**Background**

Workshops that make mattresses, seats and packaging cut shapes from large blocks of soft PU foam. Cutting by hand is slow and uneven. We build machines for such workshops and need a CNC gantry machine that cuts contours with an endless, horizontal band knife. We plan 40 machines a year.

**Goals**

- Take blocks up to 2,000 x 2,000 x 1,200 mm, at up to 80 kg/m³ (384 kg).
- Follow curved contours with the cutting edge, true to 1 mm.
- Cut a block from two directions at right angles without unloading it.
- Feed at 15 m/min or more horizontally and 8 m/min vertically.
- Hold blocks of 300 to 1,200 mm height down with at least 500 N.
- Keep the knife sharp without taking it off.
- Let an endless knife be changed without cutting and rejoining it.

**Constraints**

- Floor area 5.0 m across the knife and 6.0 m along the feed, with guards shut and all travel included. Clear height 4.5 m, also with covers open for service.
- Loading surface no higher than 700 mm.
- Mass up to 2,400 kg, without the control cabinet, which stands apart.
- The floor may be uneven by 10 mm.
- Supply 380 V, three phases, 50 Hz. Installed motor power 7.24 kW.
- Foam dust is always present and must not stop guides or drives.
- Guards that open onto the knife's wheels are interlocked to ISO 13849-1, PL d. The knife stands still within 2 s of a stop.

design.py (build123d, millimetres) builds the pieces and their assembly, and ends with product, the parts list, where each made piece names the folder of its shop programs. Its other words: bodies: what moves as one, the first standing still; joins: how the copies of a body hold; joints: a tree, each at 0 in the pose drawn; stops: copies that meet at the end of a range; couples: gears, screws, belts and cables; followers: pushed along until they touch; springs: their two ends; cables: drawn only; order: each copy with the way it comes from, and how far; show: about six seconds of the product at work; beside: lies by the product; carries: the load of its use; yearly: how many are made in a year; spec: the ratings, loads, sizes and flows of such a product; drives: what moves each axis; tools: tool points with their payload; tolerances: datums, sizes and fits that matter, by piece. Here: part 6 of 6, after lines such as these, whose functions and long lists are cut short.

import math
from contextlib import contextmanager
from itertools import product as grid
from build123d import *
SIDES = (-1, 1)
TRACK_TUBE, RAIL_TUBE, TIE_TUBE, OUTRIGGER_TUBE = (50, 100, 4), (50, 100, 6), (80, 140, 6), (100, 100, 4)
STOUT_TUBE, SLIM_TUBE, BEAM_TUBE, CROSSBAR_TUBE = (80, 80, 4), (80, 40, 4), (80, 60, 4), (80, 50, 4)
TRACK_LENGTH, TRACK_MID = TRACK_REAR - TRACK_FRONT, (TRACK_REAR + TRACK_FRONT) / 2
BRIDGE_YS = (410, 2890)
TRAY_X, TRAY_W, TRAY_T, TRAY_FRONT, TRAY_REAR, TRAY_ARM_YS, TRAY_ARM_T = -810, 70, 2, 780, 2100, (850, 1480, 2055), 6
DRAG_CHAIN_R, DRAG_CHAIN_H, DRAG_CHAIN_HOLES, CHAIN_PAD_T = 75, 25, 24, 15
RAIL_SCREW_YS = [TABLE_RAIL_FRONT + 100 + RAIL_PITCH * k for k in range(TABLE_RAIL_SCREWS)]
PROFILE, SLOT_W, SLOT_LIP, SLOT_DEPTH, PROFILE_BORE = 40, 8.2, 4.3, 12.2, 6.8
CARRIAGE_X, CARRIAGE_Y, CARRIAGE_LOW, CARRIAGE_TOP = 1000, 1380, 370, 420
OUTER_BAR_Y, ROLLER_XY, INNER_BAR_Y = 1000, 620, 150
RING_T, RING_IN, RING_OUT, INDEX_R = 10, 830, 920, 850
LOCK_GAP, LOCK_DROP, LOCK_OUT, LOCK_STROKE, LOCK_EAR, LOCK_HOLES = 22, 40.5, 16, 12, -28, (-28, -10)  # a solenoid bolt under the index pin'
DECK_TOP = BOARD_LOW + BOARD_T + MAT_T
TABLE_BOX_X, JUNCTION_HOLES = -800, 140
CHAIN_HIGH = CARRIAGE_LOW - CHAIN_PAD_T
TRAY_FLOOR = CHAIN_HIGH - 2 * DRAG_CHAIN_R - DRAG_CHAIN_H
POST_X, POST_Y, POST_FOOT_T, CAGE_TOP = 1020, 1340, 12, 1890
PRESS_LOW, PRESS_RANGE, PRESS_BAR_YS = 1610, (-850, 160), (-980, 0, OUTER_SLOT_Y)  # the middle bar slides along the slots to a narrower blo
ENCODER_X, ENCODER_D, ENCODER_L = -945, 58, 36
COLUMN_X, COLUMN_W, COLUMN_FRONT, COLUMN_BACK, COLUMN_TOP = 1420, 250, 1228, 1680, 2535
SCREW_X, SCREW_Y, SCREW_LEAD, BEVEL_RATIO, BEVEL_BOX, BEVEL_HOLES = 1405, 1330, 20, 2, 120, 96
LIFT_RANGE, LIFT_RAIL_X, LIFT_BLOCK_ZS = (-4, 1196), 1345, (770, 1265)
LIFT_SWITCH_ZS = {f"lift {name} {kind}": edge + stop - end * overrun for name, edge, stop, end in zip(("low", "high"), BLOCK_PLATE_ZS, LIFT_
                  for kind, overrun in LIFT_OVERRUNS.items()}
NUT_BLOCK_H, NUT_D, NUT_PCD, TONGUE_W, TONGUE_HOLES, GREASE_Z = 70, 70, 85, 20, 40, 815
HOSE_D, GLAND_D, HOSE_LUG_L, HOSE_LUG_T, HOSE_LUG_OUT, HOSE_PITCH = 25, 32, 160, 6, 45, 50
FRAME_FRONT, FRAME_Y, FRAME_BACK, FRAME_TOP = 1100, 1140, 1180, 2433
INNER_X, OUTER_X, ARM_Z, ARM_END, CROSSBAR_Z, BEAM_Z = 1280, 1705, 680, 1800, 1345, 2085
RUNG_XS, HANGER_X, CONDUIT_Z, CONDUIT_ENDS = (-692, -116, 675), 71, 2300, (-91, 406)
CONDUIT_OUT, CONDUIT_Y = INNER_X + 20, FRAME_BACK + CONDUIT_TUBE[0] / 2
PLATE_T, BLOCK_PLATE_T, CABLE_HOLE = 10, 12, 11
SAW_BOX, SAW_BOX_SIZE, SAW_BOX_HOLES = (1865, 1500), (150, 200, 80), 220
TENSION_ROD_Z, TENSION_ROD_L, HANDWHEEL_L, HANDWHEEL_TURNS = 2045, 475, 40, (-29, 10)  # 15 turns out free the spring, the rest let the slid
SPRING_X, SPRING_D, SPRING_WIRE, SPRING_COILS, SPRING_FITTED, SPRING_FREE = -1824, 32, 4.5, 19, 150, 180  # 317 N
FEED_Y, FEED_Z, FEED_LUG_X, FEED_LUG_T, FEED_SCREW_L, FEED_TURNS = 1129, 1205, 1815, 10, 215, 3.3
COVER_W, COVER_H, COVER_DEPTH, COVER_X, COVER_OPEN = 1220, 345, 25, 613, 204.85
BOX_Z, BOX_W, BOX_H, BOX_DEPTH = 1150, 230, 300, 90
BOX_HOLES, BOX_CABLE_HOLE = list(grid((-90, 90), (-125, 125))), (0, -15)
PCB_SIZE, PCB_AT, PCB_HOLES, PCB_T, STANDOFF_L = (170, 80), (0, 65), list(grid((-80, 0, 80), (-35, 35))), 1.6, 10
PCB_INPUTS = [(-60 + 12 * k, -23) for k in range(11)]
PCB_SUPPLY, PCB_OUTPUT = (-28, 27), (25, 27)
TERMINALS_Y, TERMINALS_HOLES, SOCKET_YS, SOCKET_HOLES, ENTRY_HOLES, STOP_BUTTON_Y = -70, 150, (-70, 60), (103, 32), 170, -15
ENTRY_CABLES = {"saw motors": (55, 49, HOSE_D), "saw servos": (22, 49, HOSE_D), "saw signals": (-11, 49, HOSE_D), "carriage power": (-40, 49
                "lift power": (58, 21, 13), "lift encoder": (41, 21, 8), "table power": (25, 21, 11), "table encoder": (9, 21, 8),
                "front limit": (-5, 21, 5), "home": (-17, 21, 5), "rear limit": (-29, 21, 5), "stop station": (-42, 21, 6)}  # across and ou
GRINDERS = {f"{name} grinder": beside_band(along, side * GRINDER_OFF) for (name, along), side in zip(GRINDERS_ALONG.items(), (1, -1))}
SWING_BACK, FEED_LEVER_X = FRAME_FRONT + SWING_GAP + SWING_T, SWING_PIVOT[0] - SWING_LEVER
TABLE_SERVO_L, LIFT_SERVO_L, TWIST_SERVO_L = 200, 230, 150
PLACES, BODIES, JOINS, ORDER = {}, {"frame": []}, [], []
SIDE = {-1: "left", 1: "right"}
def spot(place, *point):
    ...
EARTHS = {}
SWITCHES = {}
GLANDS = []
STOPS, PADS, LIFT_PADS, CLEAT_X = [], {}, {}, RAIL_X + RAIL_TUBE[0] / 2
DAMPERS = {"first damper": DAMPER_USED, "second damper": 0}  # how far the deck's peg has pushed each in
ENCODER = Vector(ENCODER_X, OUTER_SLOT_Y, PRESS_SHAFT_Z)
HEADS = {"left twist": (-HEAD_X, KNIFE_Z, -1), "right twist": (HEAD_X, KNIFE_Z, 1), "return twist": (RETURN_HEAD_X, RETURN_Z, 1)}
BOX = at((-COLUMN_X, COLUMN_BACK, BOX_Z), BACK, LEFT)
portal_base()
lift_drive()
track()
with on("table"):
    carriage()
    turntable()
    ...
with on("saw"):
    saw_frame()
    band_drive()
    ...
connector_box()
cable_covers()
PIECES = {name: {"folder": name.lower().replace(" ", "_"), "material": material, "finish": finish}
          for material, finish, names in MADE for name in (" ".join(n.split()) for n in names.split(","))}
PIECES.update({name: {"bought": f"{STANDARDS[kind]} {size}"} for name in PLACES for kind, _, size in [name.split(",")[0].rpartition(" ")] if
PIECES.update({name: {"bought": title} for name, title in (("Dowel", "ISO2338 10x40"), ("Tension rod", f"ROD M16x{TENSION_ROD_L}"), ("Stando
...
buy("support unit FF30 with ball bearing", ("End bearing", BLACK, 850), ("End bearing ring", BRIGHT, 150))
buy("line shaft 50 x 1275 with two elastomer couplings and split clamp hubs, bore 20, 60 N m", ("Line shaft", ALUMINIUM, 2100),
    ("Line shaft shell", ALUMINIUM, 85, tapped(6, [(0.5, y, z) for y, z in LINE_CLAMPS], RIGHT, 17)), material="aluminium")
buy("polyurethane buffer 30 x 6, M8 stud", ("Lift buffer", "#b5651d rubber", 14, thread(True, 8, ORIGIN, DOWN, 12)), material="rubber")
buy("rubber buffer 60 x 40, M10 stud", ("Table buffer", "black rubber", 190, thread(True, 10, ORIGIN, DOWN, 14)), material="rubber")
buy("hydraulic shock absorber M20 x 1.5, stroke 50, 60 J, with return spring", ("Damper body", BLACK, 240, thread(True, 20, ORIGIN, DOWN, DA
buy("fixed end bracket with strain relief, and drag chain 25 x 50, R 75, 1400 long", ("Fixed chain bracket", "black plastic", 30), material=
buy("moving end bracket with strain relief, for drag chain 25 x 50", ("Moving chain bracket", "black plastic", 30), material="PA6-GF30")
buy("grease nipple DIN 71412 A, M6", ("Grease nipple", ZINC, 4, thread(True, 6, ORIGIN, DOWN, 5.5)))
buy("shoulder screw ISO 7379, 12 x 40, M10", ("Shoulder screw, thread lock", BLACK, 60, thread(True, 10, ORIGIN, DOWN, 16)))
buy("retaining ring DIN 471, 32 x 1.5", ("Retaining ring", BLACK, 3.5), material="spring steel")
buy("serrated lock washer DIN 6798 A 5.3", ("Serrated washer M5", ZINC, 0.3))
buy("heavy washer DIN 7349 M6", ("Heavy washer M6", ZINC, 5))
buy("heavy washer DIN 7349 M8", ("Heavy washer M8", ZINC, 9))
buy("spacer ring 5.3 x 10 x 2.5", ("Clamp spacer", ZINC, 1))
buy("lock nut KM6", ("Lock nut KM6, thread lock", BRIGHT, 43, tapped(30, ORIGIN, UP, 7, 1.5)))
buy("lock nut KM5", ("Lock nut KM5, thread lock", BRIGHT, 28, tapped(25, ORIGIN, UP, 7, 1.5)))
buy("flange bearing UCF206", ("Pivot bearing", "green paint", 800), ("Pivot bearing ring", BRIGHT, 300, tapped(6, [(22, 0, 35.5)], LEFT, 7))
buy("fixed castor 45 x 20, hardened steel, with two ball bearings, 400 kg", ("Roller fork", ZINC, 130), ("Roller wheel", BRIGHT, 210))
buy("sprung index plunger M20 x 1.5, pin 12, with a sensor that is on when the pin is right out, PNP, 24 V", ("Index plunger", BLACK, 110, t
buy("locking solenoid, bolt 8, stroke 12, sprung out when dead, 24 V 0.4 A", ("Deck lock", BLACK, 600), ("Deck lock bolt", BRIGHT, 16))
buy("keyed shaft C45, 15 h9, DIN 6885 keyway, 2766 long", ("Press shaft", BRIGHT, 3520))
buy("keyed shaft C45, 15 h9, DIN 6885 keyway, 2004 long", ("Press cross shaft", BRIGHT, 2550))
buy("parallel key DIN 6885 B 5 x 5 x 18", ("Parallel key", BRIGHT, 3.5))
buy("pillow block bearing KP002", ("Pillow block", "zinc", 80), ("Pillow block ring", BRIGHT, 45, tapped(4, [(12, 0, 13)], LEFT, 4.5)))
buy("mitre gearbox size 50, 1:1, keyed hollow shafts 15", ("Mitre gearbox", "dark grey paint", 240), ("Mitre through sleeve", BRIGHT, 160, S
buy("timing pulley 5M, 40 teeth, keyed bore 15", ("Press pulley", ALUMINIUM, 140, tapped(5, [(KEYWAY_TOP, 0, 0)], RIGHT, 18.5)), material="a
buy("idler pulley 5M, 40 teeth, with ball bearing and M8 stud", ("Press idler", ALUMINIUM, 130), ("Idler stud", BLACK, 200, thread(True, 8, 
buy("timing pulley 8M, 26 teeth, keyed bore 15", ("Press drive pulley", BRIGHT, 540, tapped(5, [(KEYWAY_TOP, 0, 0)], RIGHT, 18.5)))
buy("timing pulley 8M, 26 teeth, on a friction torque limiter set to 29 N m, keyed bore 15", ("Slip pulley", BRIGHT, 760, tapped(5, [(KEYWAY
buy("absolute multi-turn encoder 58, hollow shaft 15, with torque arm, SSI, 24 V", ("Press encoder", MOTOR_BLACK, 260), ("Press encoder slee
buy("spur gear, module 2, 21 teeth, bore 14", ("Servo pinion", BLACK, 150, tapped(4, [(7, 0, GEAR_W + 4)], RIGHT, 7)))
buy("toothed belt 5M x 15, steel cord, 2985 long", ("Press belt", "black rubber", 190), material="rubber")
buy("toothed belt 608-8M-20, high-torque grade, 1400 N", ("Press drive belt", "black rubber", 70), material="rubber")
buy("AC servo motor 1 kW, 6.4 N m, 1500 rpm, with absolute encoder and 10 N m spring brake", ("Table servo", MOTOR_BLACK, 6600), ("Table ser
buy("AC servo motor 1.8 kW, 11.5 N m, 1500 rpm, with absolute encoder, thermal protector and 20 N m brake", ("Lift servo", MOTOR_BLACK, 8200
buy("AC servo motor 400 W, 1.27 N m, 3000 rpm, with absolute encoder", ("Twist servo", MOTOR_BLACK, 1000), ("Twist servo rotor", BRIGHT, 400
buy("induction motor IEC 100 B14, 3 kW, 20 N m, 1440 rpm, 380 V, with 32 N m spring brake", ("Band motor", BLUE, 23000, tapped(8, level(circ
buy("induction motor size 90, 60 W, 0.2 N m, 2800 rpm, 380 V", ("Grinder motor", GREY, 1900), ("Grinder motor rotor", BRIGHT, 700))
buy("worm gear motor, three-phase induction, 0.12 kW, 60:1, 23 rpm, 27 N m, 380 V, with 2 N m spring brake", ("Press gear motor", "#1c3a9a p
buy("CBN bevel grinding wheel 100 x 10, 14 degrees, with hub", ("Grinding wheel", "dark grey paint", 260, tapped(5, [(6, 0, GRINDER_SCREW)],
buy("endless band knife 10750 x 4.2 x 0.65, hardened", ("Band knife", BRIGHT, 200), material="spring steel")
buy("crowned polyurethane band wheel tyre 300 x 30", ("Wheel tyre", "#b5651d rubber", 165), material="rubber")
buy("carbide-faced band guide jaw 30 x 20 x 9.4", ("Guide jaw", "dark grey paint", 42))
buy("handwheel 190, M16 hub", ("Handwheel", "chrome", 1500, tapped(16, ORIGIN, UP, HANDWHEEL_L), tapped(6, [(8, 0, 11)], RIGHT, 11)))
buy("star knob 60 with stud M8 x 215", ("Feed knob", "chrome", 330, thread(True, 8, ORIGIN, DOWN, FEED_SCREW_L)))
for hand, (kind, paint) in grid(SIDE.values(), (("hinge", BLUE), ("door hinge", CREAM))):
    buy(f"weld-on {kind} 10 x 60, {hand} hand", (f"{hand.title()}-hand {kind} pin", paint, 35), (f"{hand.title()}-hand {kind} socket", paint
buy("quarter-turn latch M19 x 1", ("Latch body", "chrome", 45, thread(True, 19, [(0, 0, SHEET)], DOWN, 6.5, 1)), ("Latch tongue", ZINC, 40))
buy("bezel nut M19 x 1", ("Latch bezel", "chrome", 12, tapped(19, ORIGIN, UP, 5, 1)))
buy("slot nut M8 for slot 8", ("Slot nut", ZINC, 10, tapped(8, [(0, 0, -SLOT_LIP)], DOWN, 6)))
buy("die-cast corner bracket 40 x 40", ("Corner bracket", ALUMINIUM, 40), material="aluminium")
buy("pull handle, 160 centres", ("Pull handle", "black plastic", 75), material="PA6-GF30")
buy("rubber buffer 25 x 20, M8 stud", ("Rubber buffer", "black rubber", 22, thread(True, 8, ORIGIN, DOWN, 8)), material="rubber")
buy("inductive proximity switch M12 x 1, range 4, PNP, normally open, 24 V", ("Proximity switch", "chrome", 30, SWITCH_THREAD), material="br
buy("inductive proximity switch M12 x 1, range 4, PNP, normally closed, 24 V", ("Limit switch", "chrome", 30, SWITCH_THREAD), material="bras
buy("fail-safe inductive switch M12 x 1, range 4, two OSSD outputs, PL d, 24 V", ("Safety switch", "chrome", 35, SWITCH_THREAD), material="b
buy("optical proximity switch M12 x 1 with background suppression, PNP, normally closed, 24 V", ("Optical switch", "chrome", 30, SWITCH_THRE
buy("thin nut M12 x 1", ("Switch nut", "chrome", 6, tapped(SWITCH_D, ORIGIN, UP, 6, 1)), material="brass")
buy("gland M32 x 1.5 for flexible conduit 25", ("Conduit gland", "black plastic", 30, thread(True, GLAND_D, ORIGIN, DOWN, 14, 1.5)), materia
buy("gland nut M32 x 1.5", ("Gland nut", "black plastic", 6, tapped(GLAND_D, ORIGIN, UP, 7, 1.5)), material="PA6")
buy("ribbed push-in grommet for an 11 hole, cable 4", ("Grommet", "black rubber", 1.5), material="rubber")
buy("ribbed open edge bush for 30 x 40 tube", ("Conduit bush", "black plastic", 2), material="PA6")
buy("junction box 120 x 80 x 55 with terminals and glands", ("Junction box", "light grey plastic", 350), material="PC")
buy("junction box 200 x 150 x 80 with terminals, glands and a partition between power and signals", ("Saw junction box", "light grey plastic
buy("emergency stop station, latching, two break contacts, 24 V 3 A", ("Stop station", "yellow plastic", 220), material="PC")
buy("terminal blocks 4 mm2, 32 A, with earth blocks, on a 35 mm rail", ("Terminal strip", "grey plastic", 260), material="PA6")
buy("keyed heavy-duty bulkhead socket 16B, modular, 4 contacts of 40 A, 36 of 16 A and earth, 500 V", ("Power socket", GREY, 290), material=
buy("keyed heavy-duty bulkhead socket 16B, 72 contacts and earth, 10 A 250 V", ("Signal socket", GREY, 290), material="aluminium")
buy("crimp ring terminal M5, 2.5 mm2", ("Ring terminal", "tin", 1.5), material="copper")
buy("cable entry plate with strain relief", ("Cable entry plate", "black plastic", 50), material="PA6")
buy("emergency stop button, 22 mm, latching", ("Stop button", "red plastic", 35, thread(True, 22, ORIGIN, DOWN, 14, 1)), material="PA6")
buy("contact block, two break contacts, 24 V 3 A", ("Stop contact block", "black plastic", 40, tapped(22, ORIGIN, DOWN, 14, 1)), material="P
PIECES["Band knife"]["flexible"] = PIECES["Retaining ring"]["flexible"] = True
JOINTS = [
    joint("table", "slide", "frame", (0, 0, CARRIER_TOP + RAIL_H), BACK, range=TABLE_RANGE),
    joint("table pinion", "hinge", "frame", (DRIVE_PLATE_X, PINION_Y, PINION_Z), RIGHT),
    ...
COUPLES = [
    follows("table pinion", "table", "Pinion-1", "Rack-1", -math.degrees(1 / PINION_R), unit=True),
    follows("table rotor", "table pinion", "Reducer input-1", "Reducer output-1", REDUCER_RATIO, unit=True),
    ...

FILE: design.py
DRIVES = [
    {"joint": "table", "by": ["Table servo-1", "Table servo rotor-1"], "rated": 1900, "peak": 5000, "speed": 333, "brake": True},
    {"joint": "lift", "by": ["Lift servo-1", "Lift servo rotor-1"], "rated": 6100, "peak": 15000, "speed": 167, "brake": True},
    {"joint": "hold-down", "by": ["Press gear motor-1", "Press gear motor shaft-1"], "rated": 600, "peak": 900, "speed": 77, "brake": True},  # the slip pulley gives way at the peak; the motor has 850 rated
    *[{"joint": name, "by": [f"Twist servo-{k}", f"Twist servo rotor-{k}"], "rated": 3.6, "peak": 10, "speed": 1000} for k, name in enumerate(HEADS, 1)],
    {"joint": "band", "by": ["Band motor-1", "Band motor rotor-1"], "rated": 20, "peak": 44, "speed": 8640, "brake": True},
    *[{"joint": name, "by": [f"Grinder motor-{k}", f"Grinder motor rotor-{k}"], "rated": 0.2, "peak": 0.4, "speed": 16800} for k, name in enumerate(GRINDERS, 1)],
]

# Electrics. The control cabinet is left out; its leads plug into the connector box's two sockets.
# Rails: 380 V three-phase 16 A for the inverter and the contactors; 220 V for the five servo drivers; 24 V 5 A for the servos' brakes, switches, deck lock and stop circuit;
# 5 V 0.3 A from each servo driver for its encoder. Isolator, breakers and motor protectors are in the cabinet; the sensor board has a fuse of its own.
# Motor and encoder cores run uncut to the sockets' crimp contacts, but are drawn to the terminal strip and on as two bundles
# Three flexible conduits feed the saw frame with chain cables: "saw motors" (10 and 7 across), "saw servos" (three of 7) and "saw signals" (three of 6, one of 8).
# Two looms cross the beam: power (10, 7 and 7 across) and signals (two of 6). The carriage's two cables lie in a drag chain, which is drawn as one cable
#   lift servo 1.8 kW, 12 A (30 A peak)     2 kW driver, 40 A contacts; "lift power" 4 x 2.5 mm2, with 2 x 0.75 mm2 from the brake relay (24 V 0.9 A); "lift encoder"
#   table servo 1 kW, 5 A (15 A peak)       1 kW driver; "table power" 4 x 1.5 mm2, with 2 x 0.5 mm2 from the brake relay (24 V 0.8 A); "table encoder"
#   three twist servos 400 W, 2.8 A         400 W drivers; 4 x 0.75 mm2 each in "saw servos", and a shielded encoder lead each in "saw signals"
#   band motor 3 kW, 6.8 A                  4 kW inverter; 4 x 1.5 mm2, shielded, with 2 x 0.5 mm2 from the brake contactor (220 V 0.2 A); "saw motors", power loom
#   two grinder motors 60 W, 0.25 A         contactor; 4 x 0.75 mm2 in "saw motors" and the power loom, then a lead each
#   press gear motor 0.12 kW, 0.5 A         reversing contactors; "carriage power" 4 x 0.75 mm2; its brake is fed from its terminals
#   press encoder, 24 V 50 mA               SSI input of the controller, which keeps the knife 30 under the press frame; "carriage signals"
#   deck lock, 24 V 0.4 A                   output of the controller, through a contact that is closed only while the safety relay keeps the torque off; "carriage signals"
#   eleven switches, 24 V 15 mA             inputs 1 to 11 of the sensor board, which feeds and fuses them: three on the track, the index pin's, four in the left
#                                           column, two optical ones on the cage and one at the tension slide. Each is off in the state that stops the drives
#   seven safety switches, 24 V 30 mA       five doors and two top covers, in series on both channels of the safety relay; "saw signals", signal loom
#   stop buttons, two break contacts each   on the connector box, on the right column and on the cabinet at the loading end; both channels of the safety relay,
#                                           which takes the torque from every drive and drops every brake: the band stands in 1 s, the table in 34 mm
#   earth                                   a core in each motor lead, and a lead of its own to box, lid, column, carriage and saw frame
CABLES = []


def cable(d, *runs, finish="black rubber"):
    """Each run is a body and the corners of the cable's way on it; the corners are rounded to three diameters."""
    through = []
    for body, *corners in runs:
        points = [Vector(p) for p in corners]
        ways = [(b - a).normalized() for a, b in zip(points, points[1:])]
        marks = [(points[0], ways[0])]
        for point, a, b in zip(points[1:], ways, ways[1:]):
            back = 3.1 * d * math.tan(math.radians(a.get_angle(b)) / 2)
            marks += [(point - a * back, a), (point + b * back, b)]
        through += [[body, [round(v, 1) for v in point], [round(v, 3) for v in way]] for point, way in marks + [(points[-1], ways[-1])]]
    CABLES.append({"d": d, "finish": finish, "through": through})


def in_box(*points):
    return [spot(BOX, *point) for point in points]


def from_box(name, z):
    """From the terminals through the entry plate, and down to this height."""
    u, w, _ = ENTRY_CABLES[name]
    inside, plate = in_box((u, TERMINALS_Y - 22, w), (u, -BOX_H / 2, w))
    return [inside, (plate.X, plate.Y, z)]


def thickness(name):
    return ENTRY_CABLES[name][2]


def under_track(name, z, lane, x):
    """Off the column's base, and along the floor between the ties."""
    start, floor = from_box(name, z), thickness(name) / 2 + 1
    return [*start, (z - 1440, start[1][1], z), (z - 1320, lane, floor), (x, lane, floor)]


def servo_plugs(name, flange, length, k=0):
    """The ends of a servo's power and encoder sockets."""
    return [spot(PLACES[name][k], out * flange, 0, along * flange - length) for out, along in ((0.75, 0.45), (0.65, 0.125))]


def fixed_cables():
    for name, plug, z, lane in zip(("lift power", "lift encoder"), servo_plugs("Lift servo", 130, LIFT_SERVO_L), (215, 229), (1580, 1600)):
        cable(thickness(name), ("frame", *under_track(name, z, lane, -330), (-180, plug.Y, plug.Z), plug))
    for name, plug, z, lane in zip(("table power", "table encoder"), servo_plugs("Table servo", 130, TABLE_SERVO_L), (262, 275), (1490, 1470)):
        cable(thickness(name), ("frame", *under_track(name, z, lane, plug.X - 80), (plug.X - 80, 1400, plug.Z), (plug.X, 1200, plug.Z), plug))
    for name, z, lane, run, high in (("front limit", 285, 1535, -220, 262), ("home", 293, 1520, -235, 272), ("rear limit", 301, 1550, -250, 262)):
        x, y, _ = SWITCHES[name]
        end = int(math.copysign(1, y - lane))
        gap = BRIDGE_YS[end > 0] - end * 40  # between the bridge and the stop plate
        cable(thickness(name), ("frame", *under_track(name, z, lane, run), (run, lane + end * 50, 175), (run, gap - end * 170, 175), (run, gap - end * 60, high),
                                (run, gap, high), (x, gap, high), (x, y, high), SWITCHES[name]))
    for name, (u, v), du in zip(LIFT_SWITCH_ZS, PCB_INPUTS[4:8], (-7.5, -2.5, 2.5, 7.5)):
        x, y, z = SWITCHES[name]
        hole, plug = spot(BOX, du, BOX_CABLE_HOLE[1], -60), (u, PCB_AT[1] + v - 4, STANDOFF_L + 12)
        cable(4, ("frame", SWITCHES[name], (x, y + 13, z), (x - 55, y + 13, z), (x - 55, hole.Y, z), hole, *in_box((du, BOX_CABLE_HOLE[1], plug[2]), plug)))
    x, y, z = spot(PLACES["Stop station"][0], 0, 36, 20)
    cable(thickness("stop station"), ("frame", *under_track("stop station", 309, 1640, 1050), (1170, y, 260), (x, y, 260), (x, y, z)), finish="yellow plastic")


def box_wiring():
    socket, top = BOX_W / 2 - 16, STANDOFF_L + 12
    cable(12, ("frame", *in_box((64, TERMINALS_Y, 40), (socket, SOCKET_YS[0], 40))))
    cable(8, ("frame", *in_box((56, TERMINALS_Y + 22, 40), (56, SOCKET_YS[1] - 20, 40), (socket, SOCKET_YS[1] - 20, 40))))
    cable(5, ("frame", *in_box((21, STOP_BUTTON_Y, 65), (70, STOP_BUTTON_Y, 65), (70, SOCKET_YS[1], 50), (socket, SOCKET_YS[1], 50))), finish="yellow plastic")
    for d, (u, v), dv, w in ((4, PCB_SUPPLY, 24, 52), (5, PCB_OUTPUT, 12, 44)):
        cable(d, ("frame", *in_box((u, PCB_AT[1] + v, top), (u, PCB_AT[1] + v, w), (75, SOCKET_YS[1] + dv, w), (socket, SOCKET_YS[1] + dv, w))), finish="grey plastic")
    for u, v in PCB_INPUTS[:4] + PCB_INPUTS[8:]:
        cable(3, ("frame", *in_box((u, TERMINALS_Y + 22, top + 6), (u, PCB_AT[1] + v - 4, top))), finish="grey plastic")


def carriage_cables():
    low, high, box_y, box_z = TRAY_FLOOR + DRAG_CHAIN_H / 2, CHAIN_HIGH - DRAG_CHAIN_H / 2, PLACES["Junction box"][0].position.Y, CARRIAGE_TOP + 30
    fixed, moving = TRAY_ARM_YS[-1] - 25, OUTER_BAR_Y - 25
    cable(DRAG_CHAIN_H, ("frame", (TRAY_X, fixed, low), (TRAY_X, fixed - 10, low)), ("table", (TRAY_X, moving - 10, high), (TRAY_X, moving, high)), finish="black plastic")
    for name, s, z, lane in (("carriage power", -1, 232, 1440), ("carriage signals", 1, 245, 1420)):
        x, run, turn = TRAY_X + s * 10, TRAY_X - 90 - s * 10, TRAY_REAR + 100 + s * 10
        cable(thickness(name), ("frame", *under_track(name, z, lane, run), (run, 1620, 165), (run, turn, 165), (x, turn, low + 2), (x, fixed, low + 2)))
        y = box_y + s * 12
        cable(thickness(name), ("table", (x, moving, high - 2), (x, y, high - 2), (TABLE_BOX_X - 85, y, high - 2), (TABLE_BOX_X - 85, y, box_z), (TABLE_BOX_X - 40, y, box_z)))
    behind, riser = POST_Y + PROFILE + 40, 35 - POST_X
    leave = lambda dx, dz: [(TABLE_BOX_X + dx, box_y + 60, box_z + dz), (TABLE_BOX_X + dx, behind, box_z + dz)]
    plug = spot(PLACES["Press gear motor"][0], 100, 30, -62)
    cable(8, ("table", *leave(-16, 20), (riser + 10, behind, box_z + 20), (riser + 10, behind, 1700), (plug.X - 50, plug.Y, 1820), plug - Vector(50, 0, 0), plug))
    tail = SWITCHES["left press high"]
    cable(4, ("table", *leave(-24, 0), (riser, behind, box_z), (riser, behind, tail.Z + 25), tail + Vector(0, 0, 25), tail))
    tail = SWITCHES["left press low"]
    cable(4, ("table", *leave(-32, -12), (tail.X, tail.Y, box_z - 12), tail))
    plug = ENCODER + Vector(0, 1, -1).normalized() * ENCODER_D / 2
    cable(6, ("table", *leave(-6, 8), (riser + 22, behind, box_z + 8), (riser + 22, behind, 1700), (plug.X, plug.Y + 14, 1800), plug + Vector(0, 14, -14), plug))
    inside, y, z = TABLE_BOX_X + 60, -LOCK_GAP - 30, CARRIAGE_LOW - 6
    cable(4, ("table", (18 - INDEX_R, y, z), (inside, y, z), (inside, box_y - 35, z), (inside, box_y - 35, box_z), (TABLE_BOX_X + 40, box_y - 35, box_z)))
    under, aside = CARRIAGE_LOW - 10, TABLE_BOX_X - 75
    cable(4, ("table", (-INDEX_R, 12, CARRIAGE_TOP - 6), (-INDEX_R, 60, CARRIAGE_TOP - 6), (aside, 90, under), (aside, box_y - 45, under), (aside, box_y - 45, box_z), (TABLE_BOX_X - 40, box_y - 45, box_z)))

def saw_cables():
    box_x, box_y, low, top = SAW_BOX[0], FRAME_FRONT + 60, SAW_BOX[1] - SAW_BOX_SIZE[1] / 2, SAW_BOX[1] + SAW_BOX_SIZE[1] / 2
    for k, (name, fixed, moving) in enumerate(zip(("saw motors", "saw servos", "saw signals"), GLANDS[0][::-1], GLANDS[1])):
        start, z, x = from_box(name, 880 - 30 * k), 590 - 30 * k, -box_x + 20 - 35 * k
        cable(HOSE_D, ("frame", *start, (fixed.X, *start[1][1:]), (fixed.X, fixed.Y, start[1][2]), fixed + Vector(0, 0, 32)),
              ("saw", moving + Vector(0, 0, 32), (moving.X, moving.Y, z), (x, box_y - 10, z), (x, box_y - 10, low)))

    def to_conduit(s, lane):
        """From a junction box up the back of the frame, and through the conduit to its inner end."""
        out, dy, dz = {"power": (-20, -2.5, -7.5), "signals": (5, -5.5, 10.5), "servo": (25, 7.5, 3), "encoder": (40, 6, 12.5), "cover": (-45, 9, -14)}[lane]
        x, y, z = s * (box_x + out), CONDUIT_Y + dy, CONDUIT_Z + dz
        return [(x, box_y - 10, top), (x, box_y - 10, top + 60), (x, y, top + 200), (x, y, z), (CONDUIT_ENDS[s > 0] - s * 30, y, z)]

    for d, lane, sag in ((18, "power", 70), (12, "signals", 15)):
        cable(d, ("saw", *to_conduit(-1, lane), (280, CONDUIT_Y + 20, CONDUIT_Z - sag), *to_conduit(1, lane)[::-1]))
    for d, lane, plug in zip((7, 6), ("servo", "encoder"), servo_plugs("Twist servo", 60, TWIST_SERVO_L, 2)):
        cable(d, ("saw", *to_conduit(-1, lane), (0, CONDUIT_Y + 45, CONDUIT_Z + d), (plug.X, CONDUIT_Y + 45, plug.Z), plug))
    for k, s in enumerate(SIDES):
        tail = SWITCHES[f"{SIDE[s]} cover"]
        way = to_conduit(s, "cover")
        cable(4, ("saw", *way, (way[-1][0], FRAME_BACK + 60, way[-1][2]), (tail.X, FRAME_BACK + 60, tail.Z), tail))
        for d, plug, x, z in zip((7, 6), servo_plugs("Twist servo", 60, TWIST_SERVO_L, k), (ARM_END + 15, ARM_END + 6), (490, 503)):
            cable(d, ("saw", plug, (plug.X, plug.Y, z), (s * x, plug.Y, z), (s * x, plug.Y, 800), (s * x, box_y, 900), (s * x, box_y, low)))
        x, _, z = tail = SWITCHES[f"{SIDE[s]} upper door"]
        y, pass_x, riser = FRAME_FRONT + 18, s * (OUTER_X - 45), s * (box_x - 62)
        cable(4, ("saw", tail, (x, y, z), (x, y, z + 80), (pass_x, y, z + 80), (pass_x, FRAME_BACK + 10, z + 80), (riser, FRAME_BACK + 10, z + 80),
                  (riser, FRAME_BACK + 10, top + 200), (riser, box_y - 10, top + 60), (riser, box_y - 10, top)))
        x, _, z = tail = SWITCHES[f"{SIDE[s]} lower door"]
        y, riser = FRAME_FRONT + 15, s * (ARM_END + 6)
        cable(4, ("saw", tail, (x, y, z), (riser, y, z), (riser, y, low)))
        x, y, z, aside = s * SCREW_X, COLUMN_FRONT - 16, LIFT_BLOCK_ZS[0] - NUT_BLOCK_H / 2 - 8, s * (SCREW_X - 26)
        cable(4, ("saw", (x, SCREW_Y - 50, z), (x, y, z), (aside, y, z), (aside, y, GREASE_Z), (x, y, GREASE_Z), (x, FRAME_BACK + BLOCK_PLATE_T, GREASE_Z)), finish="light grey plastic")  # greases the ball nut
    x, _, z = tail = SWITCHES["grinder door"]
    cable(4, ("saw", tail, (x, FRAME_FRONT + 15, z), (x, FRAME_FRONT + 15, low)))
    tail = SWITCHES["band"]
    cable(4, ("saw", tail, tail - Vector(20, 0, 0), (tail.X - 20, tail.Y, top - 40), (-box_x + SAW_BOX_SIZE[0] / 2, tail.Y, top - 40)))
    plug = spot(PLACES["Band motor"][0], -20, 145, -100)
    cable(10, ("saw", (box_x - 22, box_y, low), (box_x - 22, box_y, plug.Z + 160), plug + Vector(0, 0, 60), plug))
    for motor in PLACES["Grinder motor"]:
        bend = spot(motor, 0, 95, -62)
        cable(7, ("grinder swing", spot(motor, 0, 68, -62), bend, bend + Vector(0, 0, 30)), ("saw", (bend.X, bend.Y, low - 20), (bend.X, bend.Y, low)))
    nipple = Vector(-LIFT_RAIL_X - 24, COLUMN_FRONT - 25, LIFT_BLOCK_ZS[1] + 20)
    y = FRAME_BACK + 9
    cable(5, ("saw", nipple, nipple - Vector(20, 0, 0), (nipple.X - 20, y, nipple.Z + 150), (nipple.X - 20, y, BEAM_Z), (-INNER_X - STOUT_TUBE[1] / 2, FRAME_BACK - 20, BEAM_Z)), finish="light grey plastic")  # grease line; its fittings are left off


def earth_leads():
    lead = lambda body, *corners: cable(3, (body, *corners), finish="#9bb82e plastic")
    for name, w, v in (("box", 28, TERMINALS_Y + 10), ("lid", 38, TERMINALS_Y), ("column", 28, None)):
        x, y, z = (BOX.inverse() * Pos(EARTHS[name])).position
        lead("frame", *in_box((x, y, z), (x, y, w), *[(x, v, w)] * bool(v), (-64, v or y, w)))
    tail = EARTHS["carriage"]
    lead("table", tail, tail + Vector(0, 0, 20), (tail.X, PLACES["Junction box"][0].position.Y - 60, tail.Z + 20))
    tail = EARTHS["saw"]
    lead("saw", tail, tail + Vector(0, 20, 0), (-SAW_BOX[0] - SAW_BOX_SIZE[0] / 2, tail.Y + 20, tail.Z))


fixed_cables()
box_wiring()
carriage_cables()
saw_cables()
earth_leads()


def cut(table, lift, twist, turns, seconds):
    """One stroke of a contour, with the band running and its edge turned into the path."""
    return {"move": {"table": table, "lift": lift, **{name: twist for name in HEADS}, "band": -360 * turns, **{name: 700 * turns for name in GRINDERS}}, "seconds": seconds, "steady": True}


product = {
    "name": "CNC foam contour cutter, a gantry robot with an endless band knife",
    "yearly": 40,
    "pieces": PIECES,
    "bodies": BODIES,
    "joins": JOINS,
    "joints": JOINTS,
    "stops": STOPS,
    "couples": COUPLES,
    "followers": [{"joint": "grinder swing", "between": ["Swing plate-1", "Prevailing nut M8-2"], "toward": 1},
                  *[{"joint": name, "between": [f"Damper rod-{k}", "Stop peg-2"], "toward": 1} for k, name in enumerate(DAMPERS, 1)]],
    "drives": DRIVES,
    "tools": [{"on": "Deck mat-1", "at": [0, 0, DECK_TOP], "payload_kg": 384}],
    "springs": [{"copy": "Tension spring-1", "from": ["saw", [SPRING_X, FRAME_Y, TENSION_ROD_Z]], "to": ["handwheel", [SPRING_X - SPRING_FITTED, FRAME_Y, TENSION_ROD_Z]]},
                {"copy": "Feed spring-1", "from": ["saw", [FEED_LUG_X + FEED_LUG_T, FEED_Y, FEED_Z]], "to": ["grinder swing", [FEED_LEVER_X, FEED_Y, FEED_Z]]}],
    "cables": CABLES,
    "order": ORDER,
    "beside": ["Cable cover-1", "Cable cover side-1", "Cable cover-2", "Cable cover side-2"],
    "carries": [{"on": ["Deck mat-1"], "newtons": 3770}],
    "show": [
        {"move": {"left cover": COVER_OPEN, "right cover": COVER_OPEN, "hold-down": -200}, "seconds": 0.7},
        cut(0, 450, -90, 1, 0.7),
        cut(500, 450, 0, 2, 0.6),
        cut(900, 750, -37, 3, 0.6),
        cut(1400, 350, 39, 4, 0.7),
        cut(2080, 350, 0, 5, 0.6),
        {"move": {"hold-down": PRESS_RANGE[1]}, "seconds": 0.3},
        {"move": {"lift": LIFT_RANGE[1] - 6}, "seconds": 0.5},
        {"move": {"table": 0}, "seconds": 0.5},
        {"move": {"deck lock": -LOCK_STROKE}, "seconds": 0.1},
        {"move": {"index pin": -10}, "seconds": 0.1},
        {"move": {"turntable": 90}, "seconds": 0.7},
        {"move": {"index pin": 0}, "seconds": 0.1},
        {"move": {"deck lock": 0}, "seconds": 0.1},
    ],
    "tolerances": {
        "together": [["Column base", "Column pad"]],
        "Track beam": {"general": "ISO 2768-mK", "datums": [[0, 0, RAIL_TUBE[1] / 2], [0, RAIL_TUBE[0] / 2, 0]],  # all of a rail's screws go in at once
                       "features": [{"at": [y - TRACK_MID, 0, (RAIL_TUBE[1] - RAIL_TUBE[2]) / 2], "position": 0.8} for y in RAIL_SCREW_YS]},
    },
    "spec": {"grams": 2120000, "volts": 380, "watts": 7240},
}
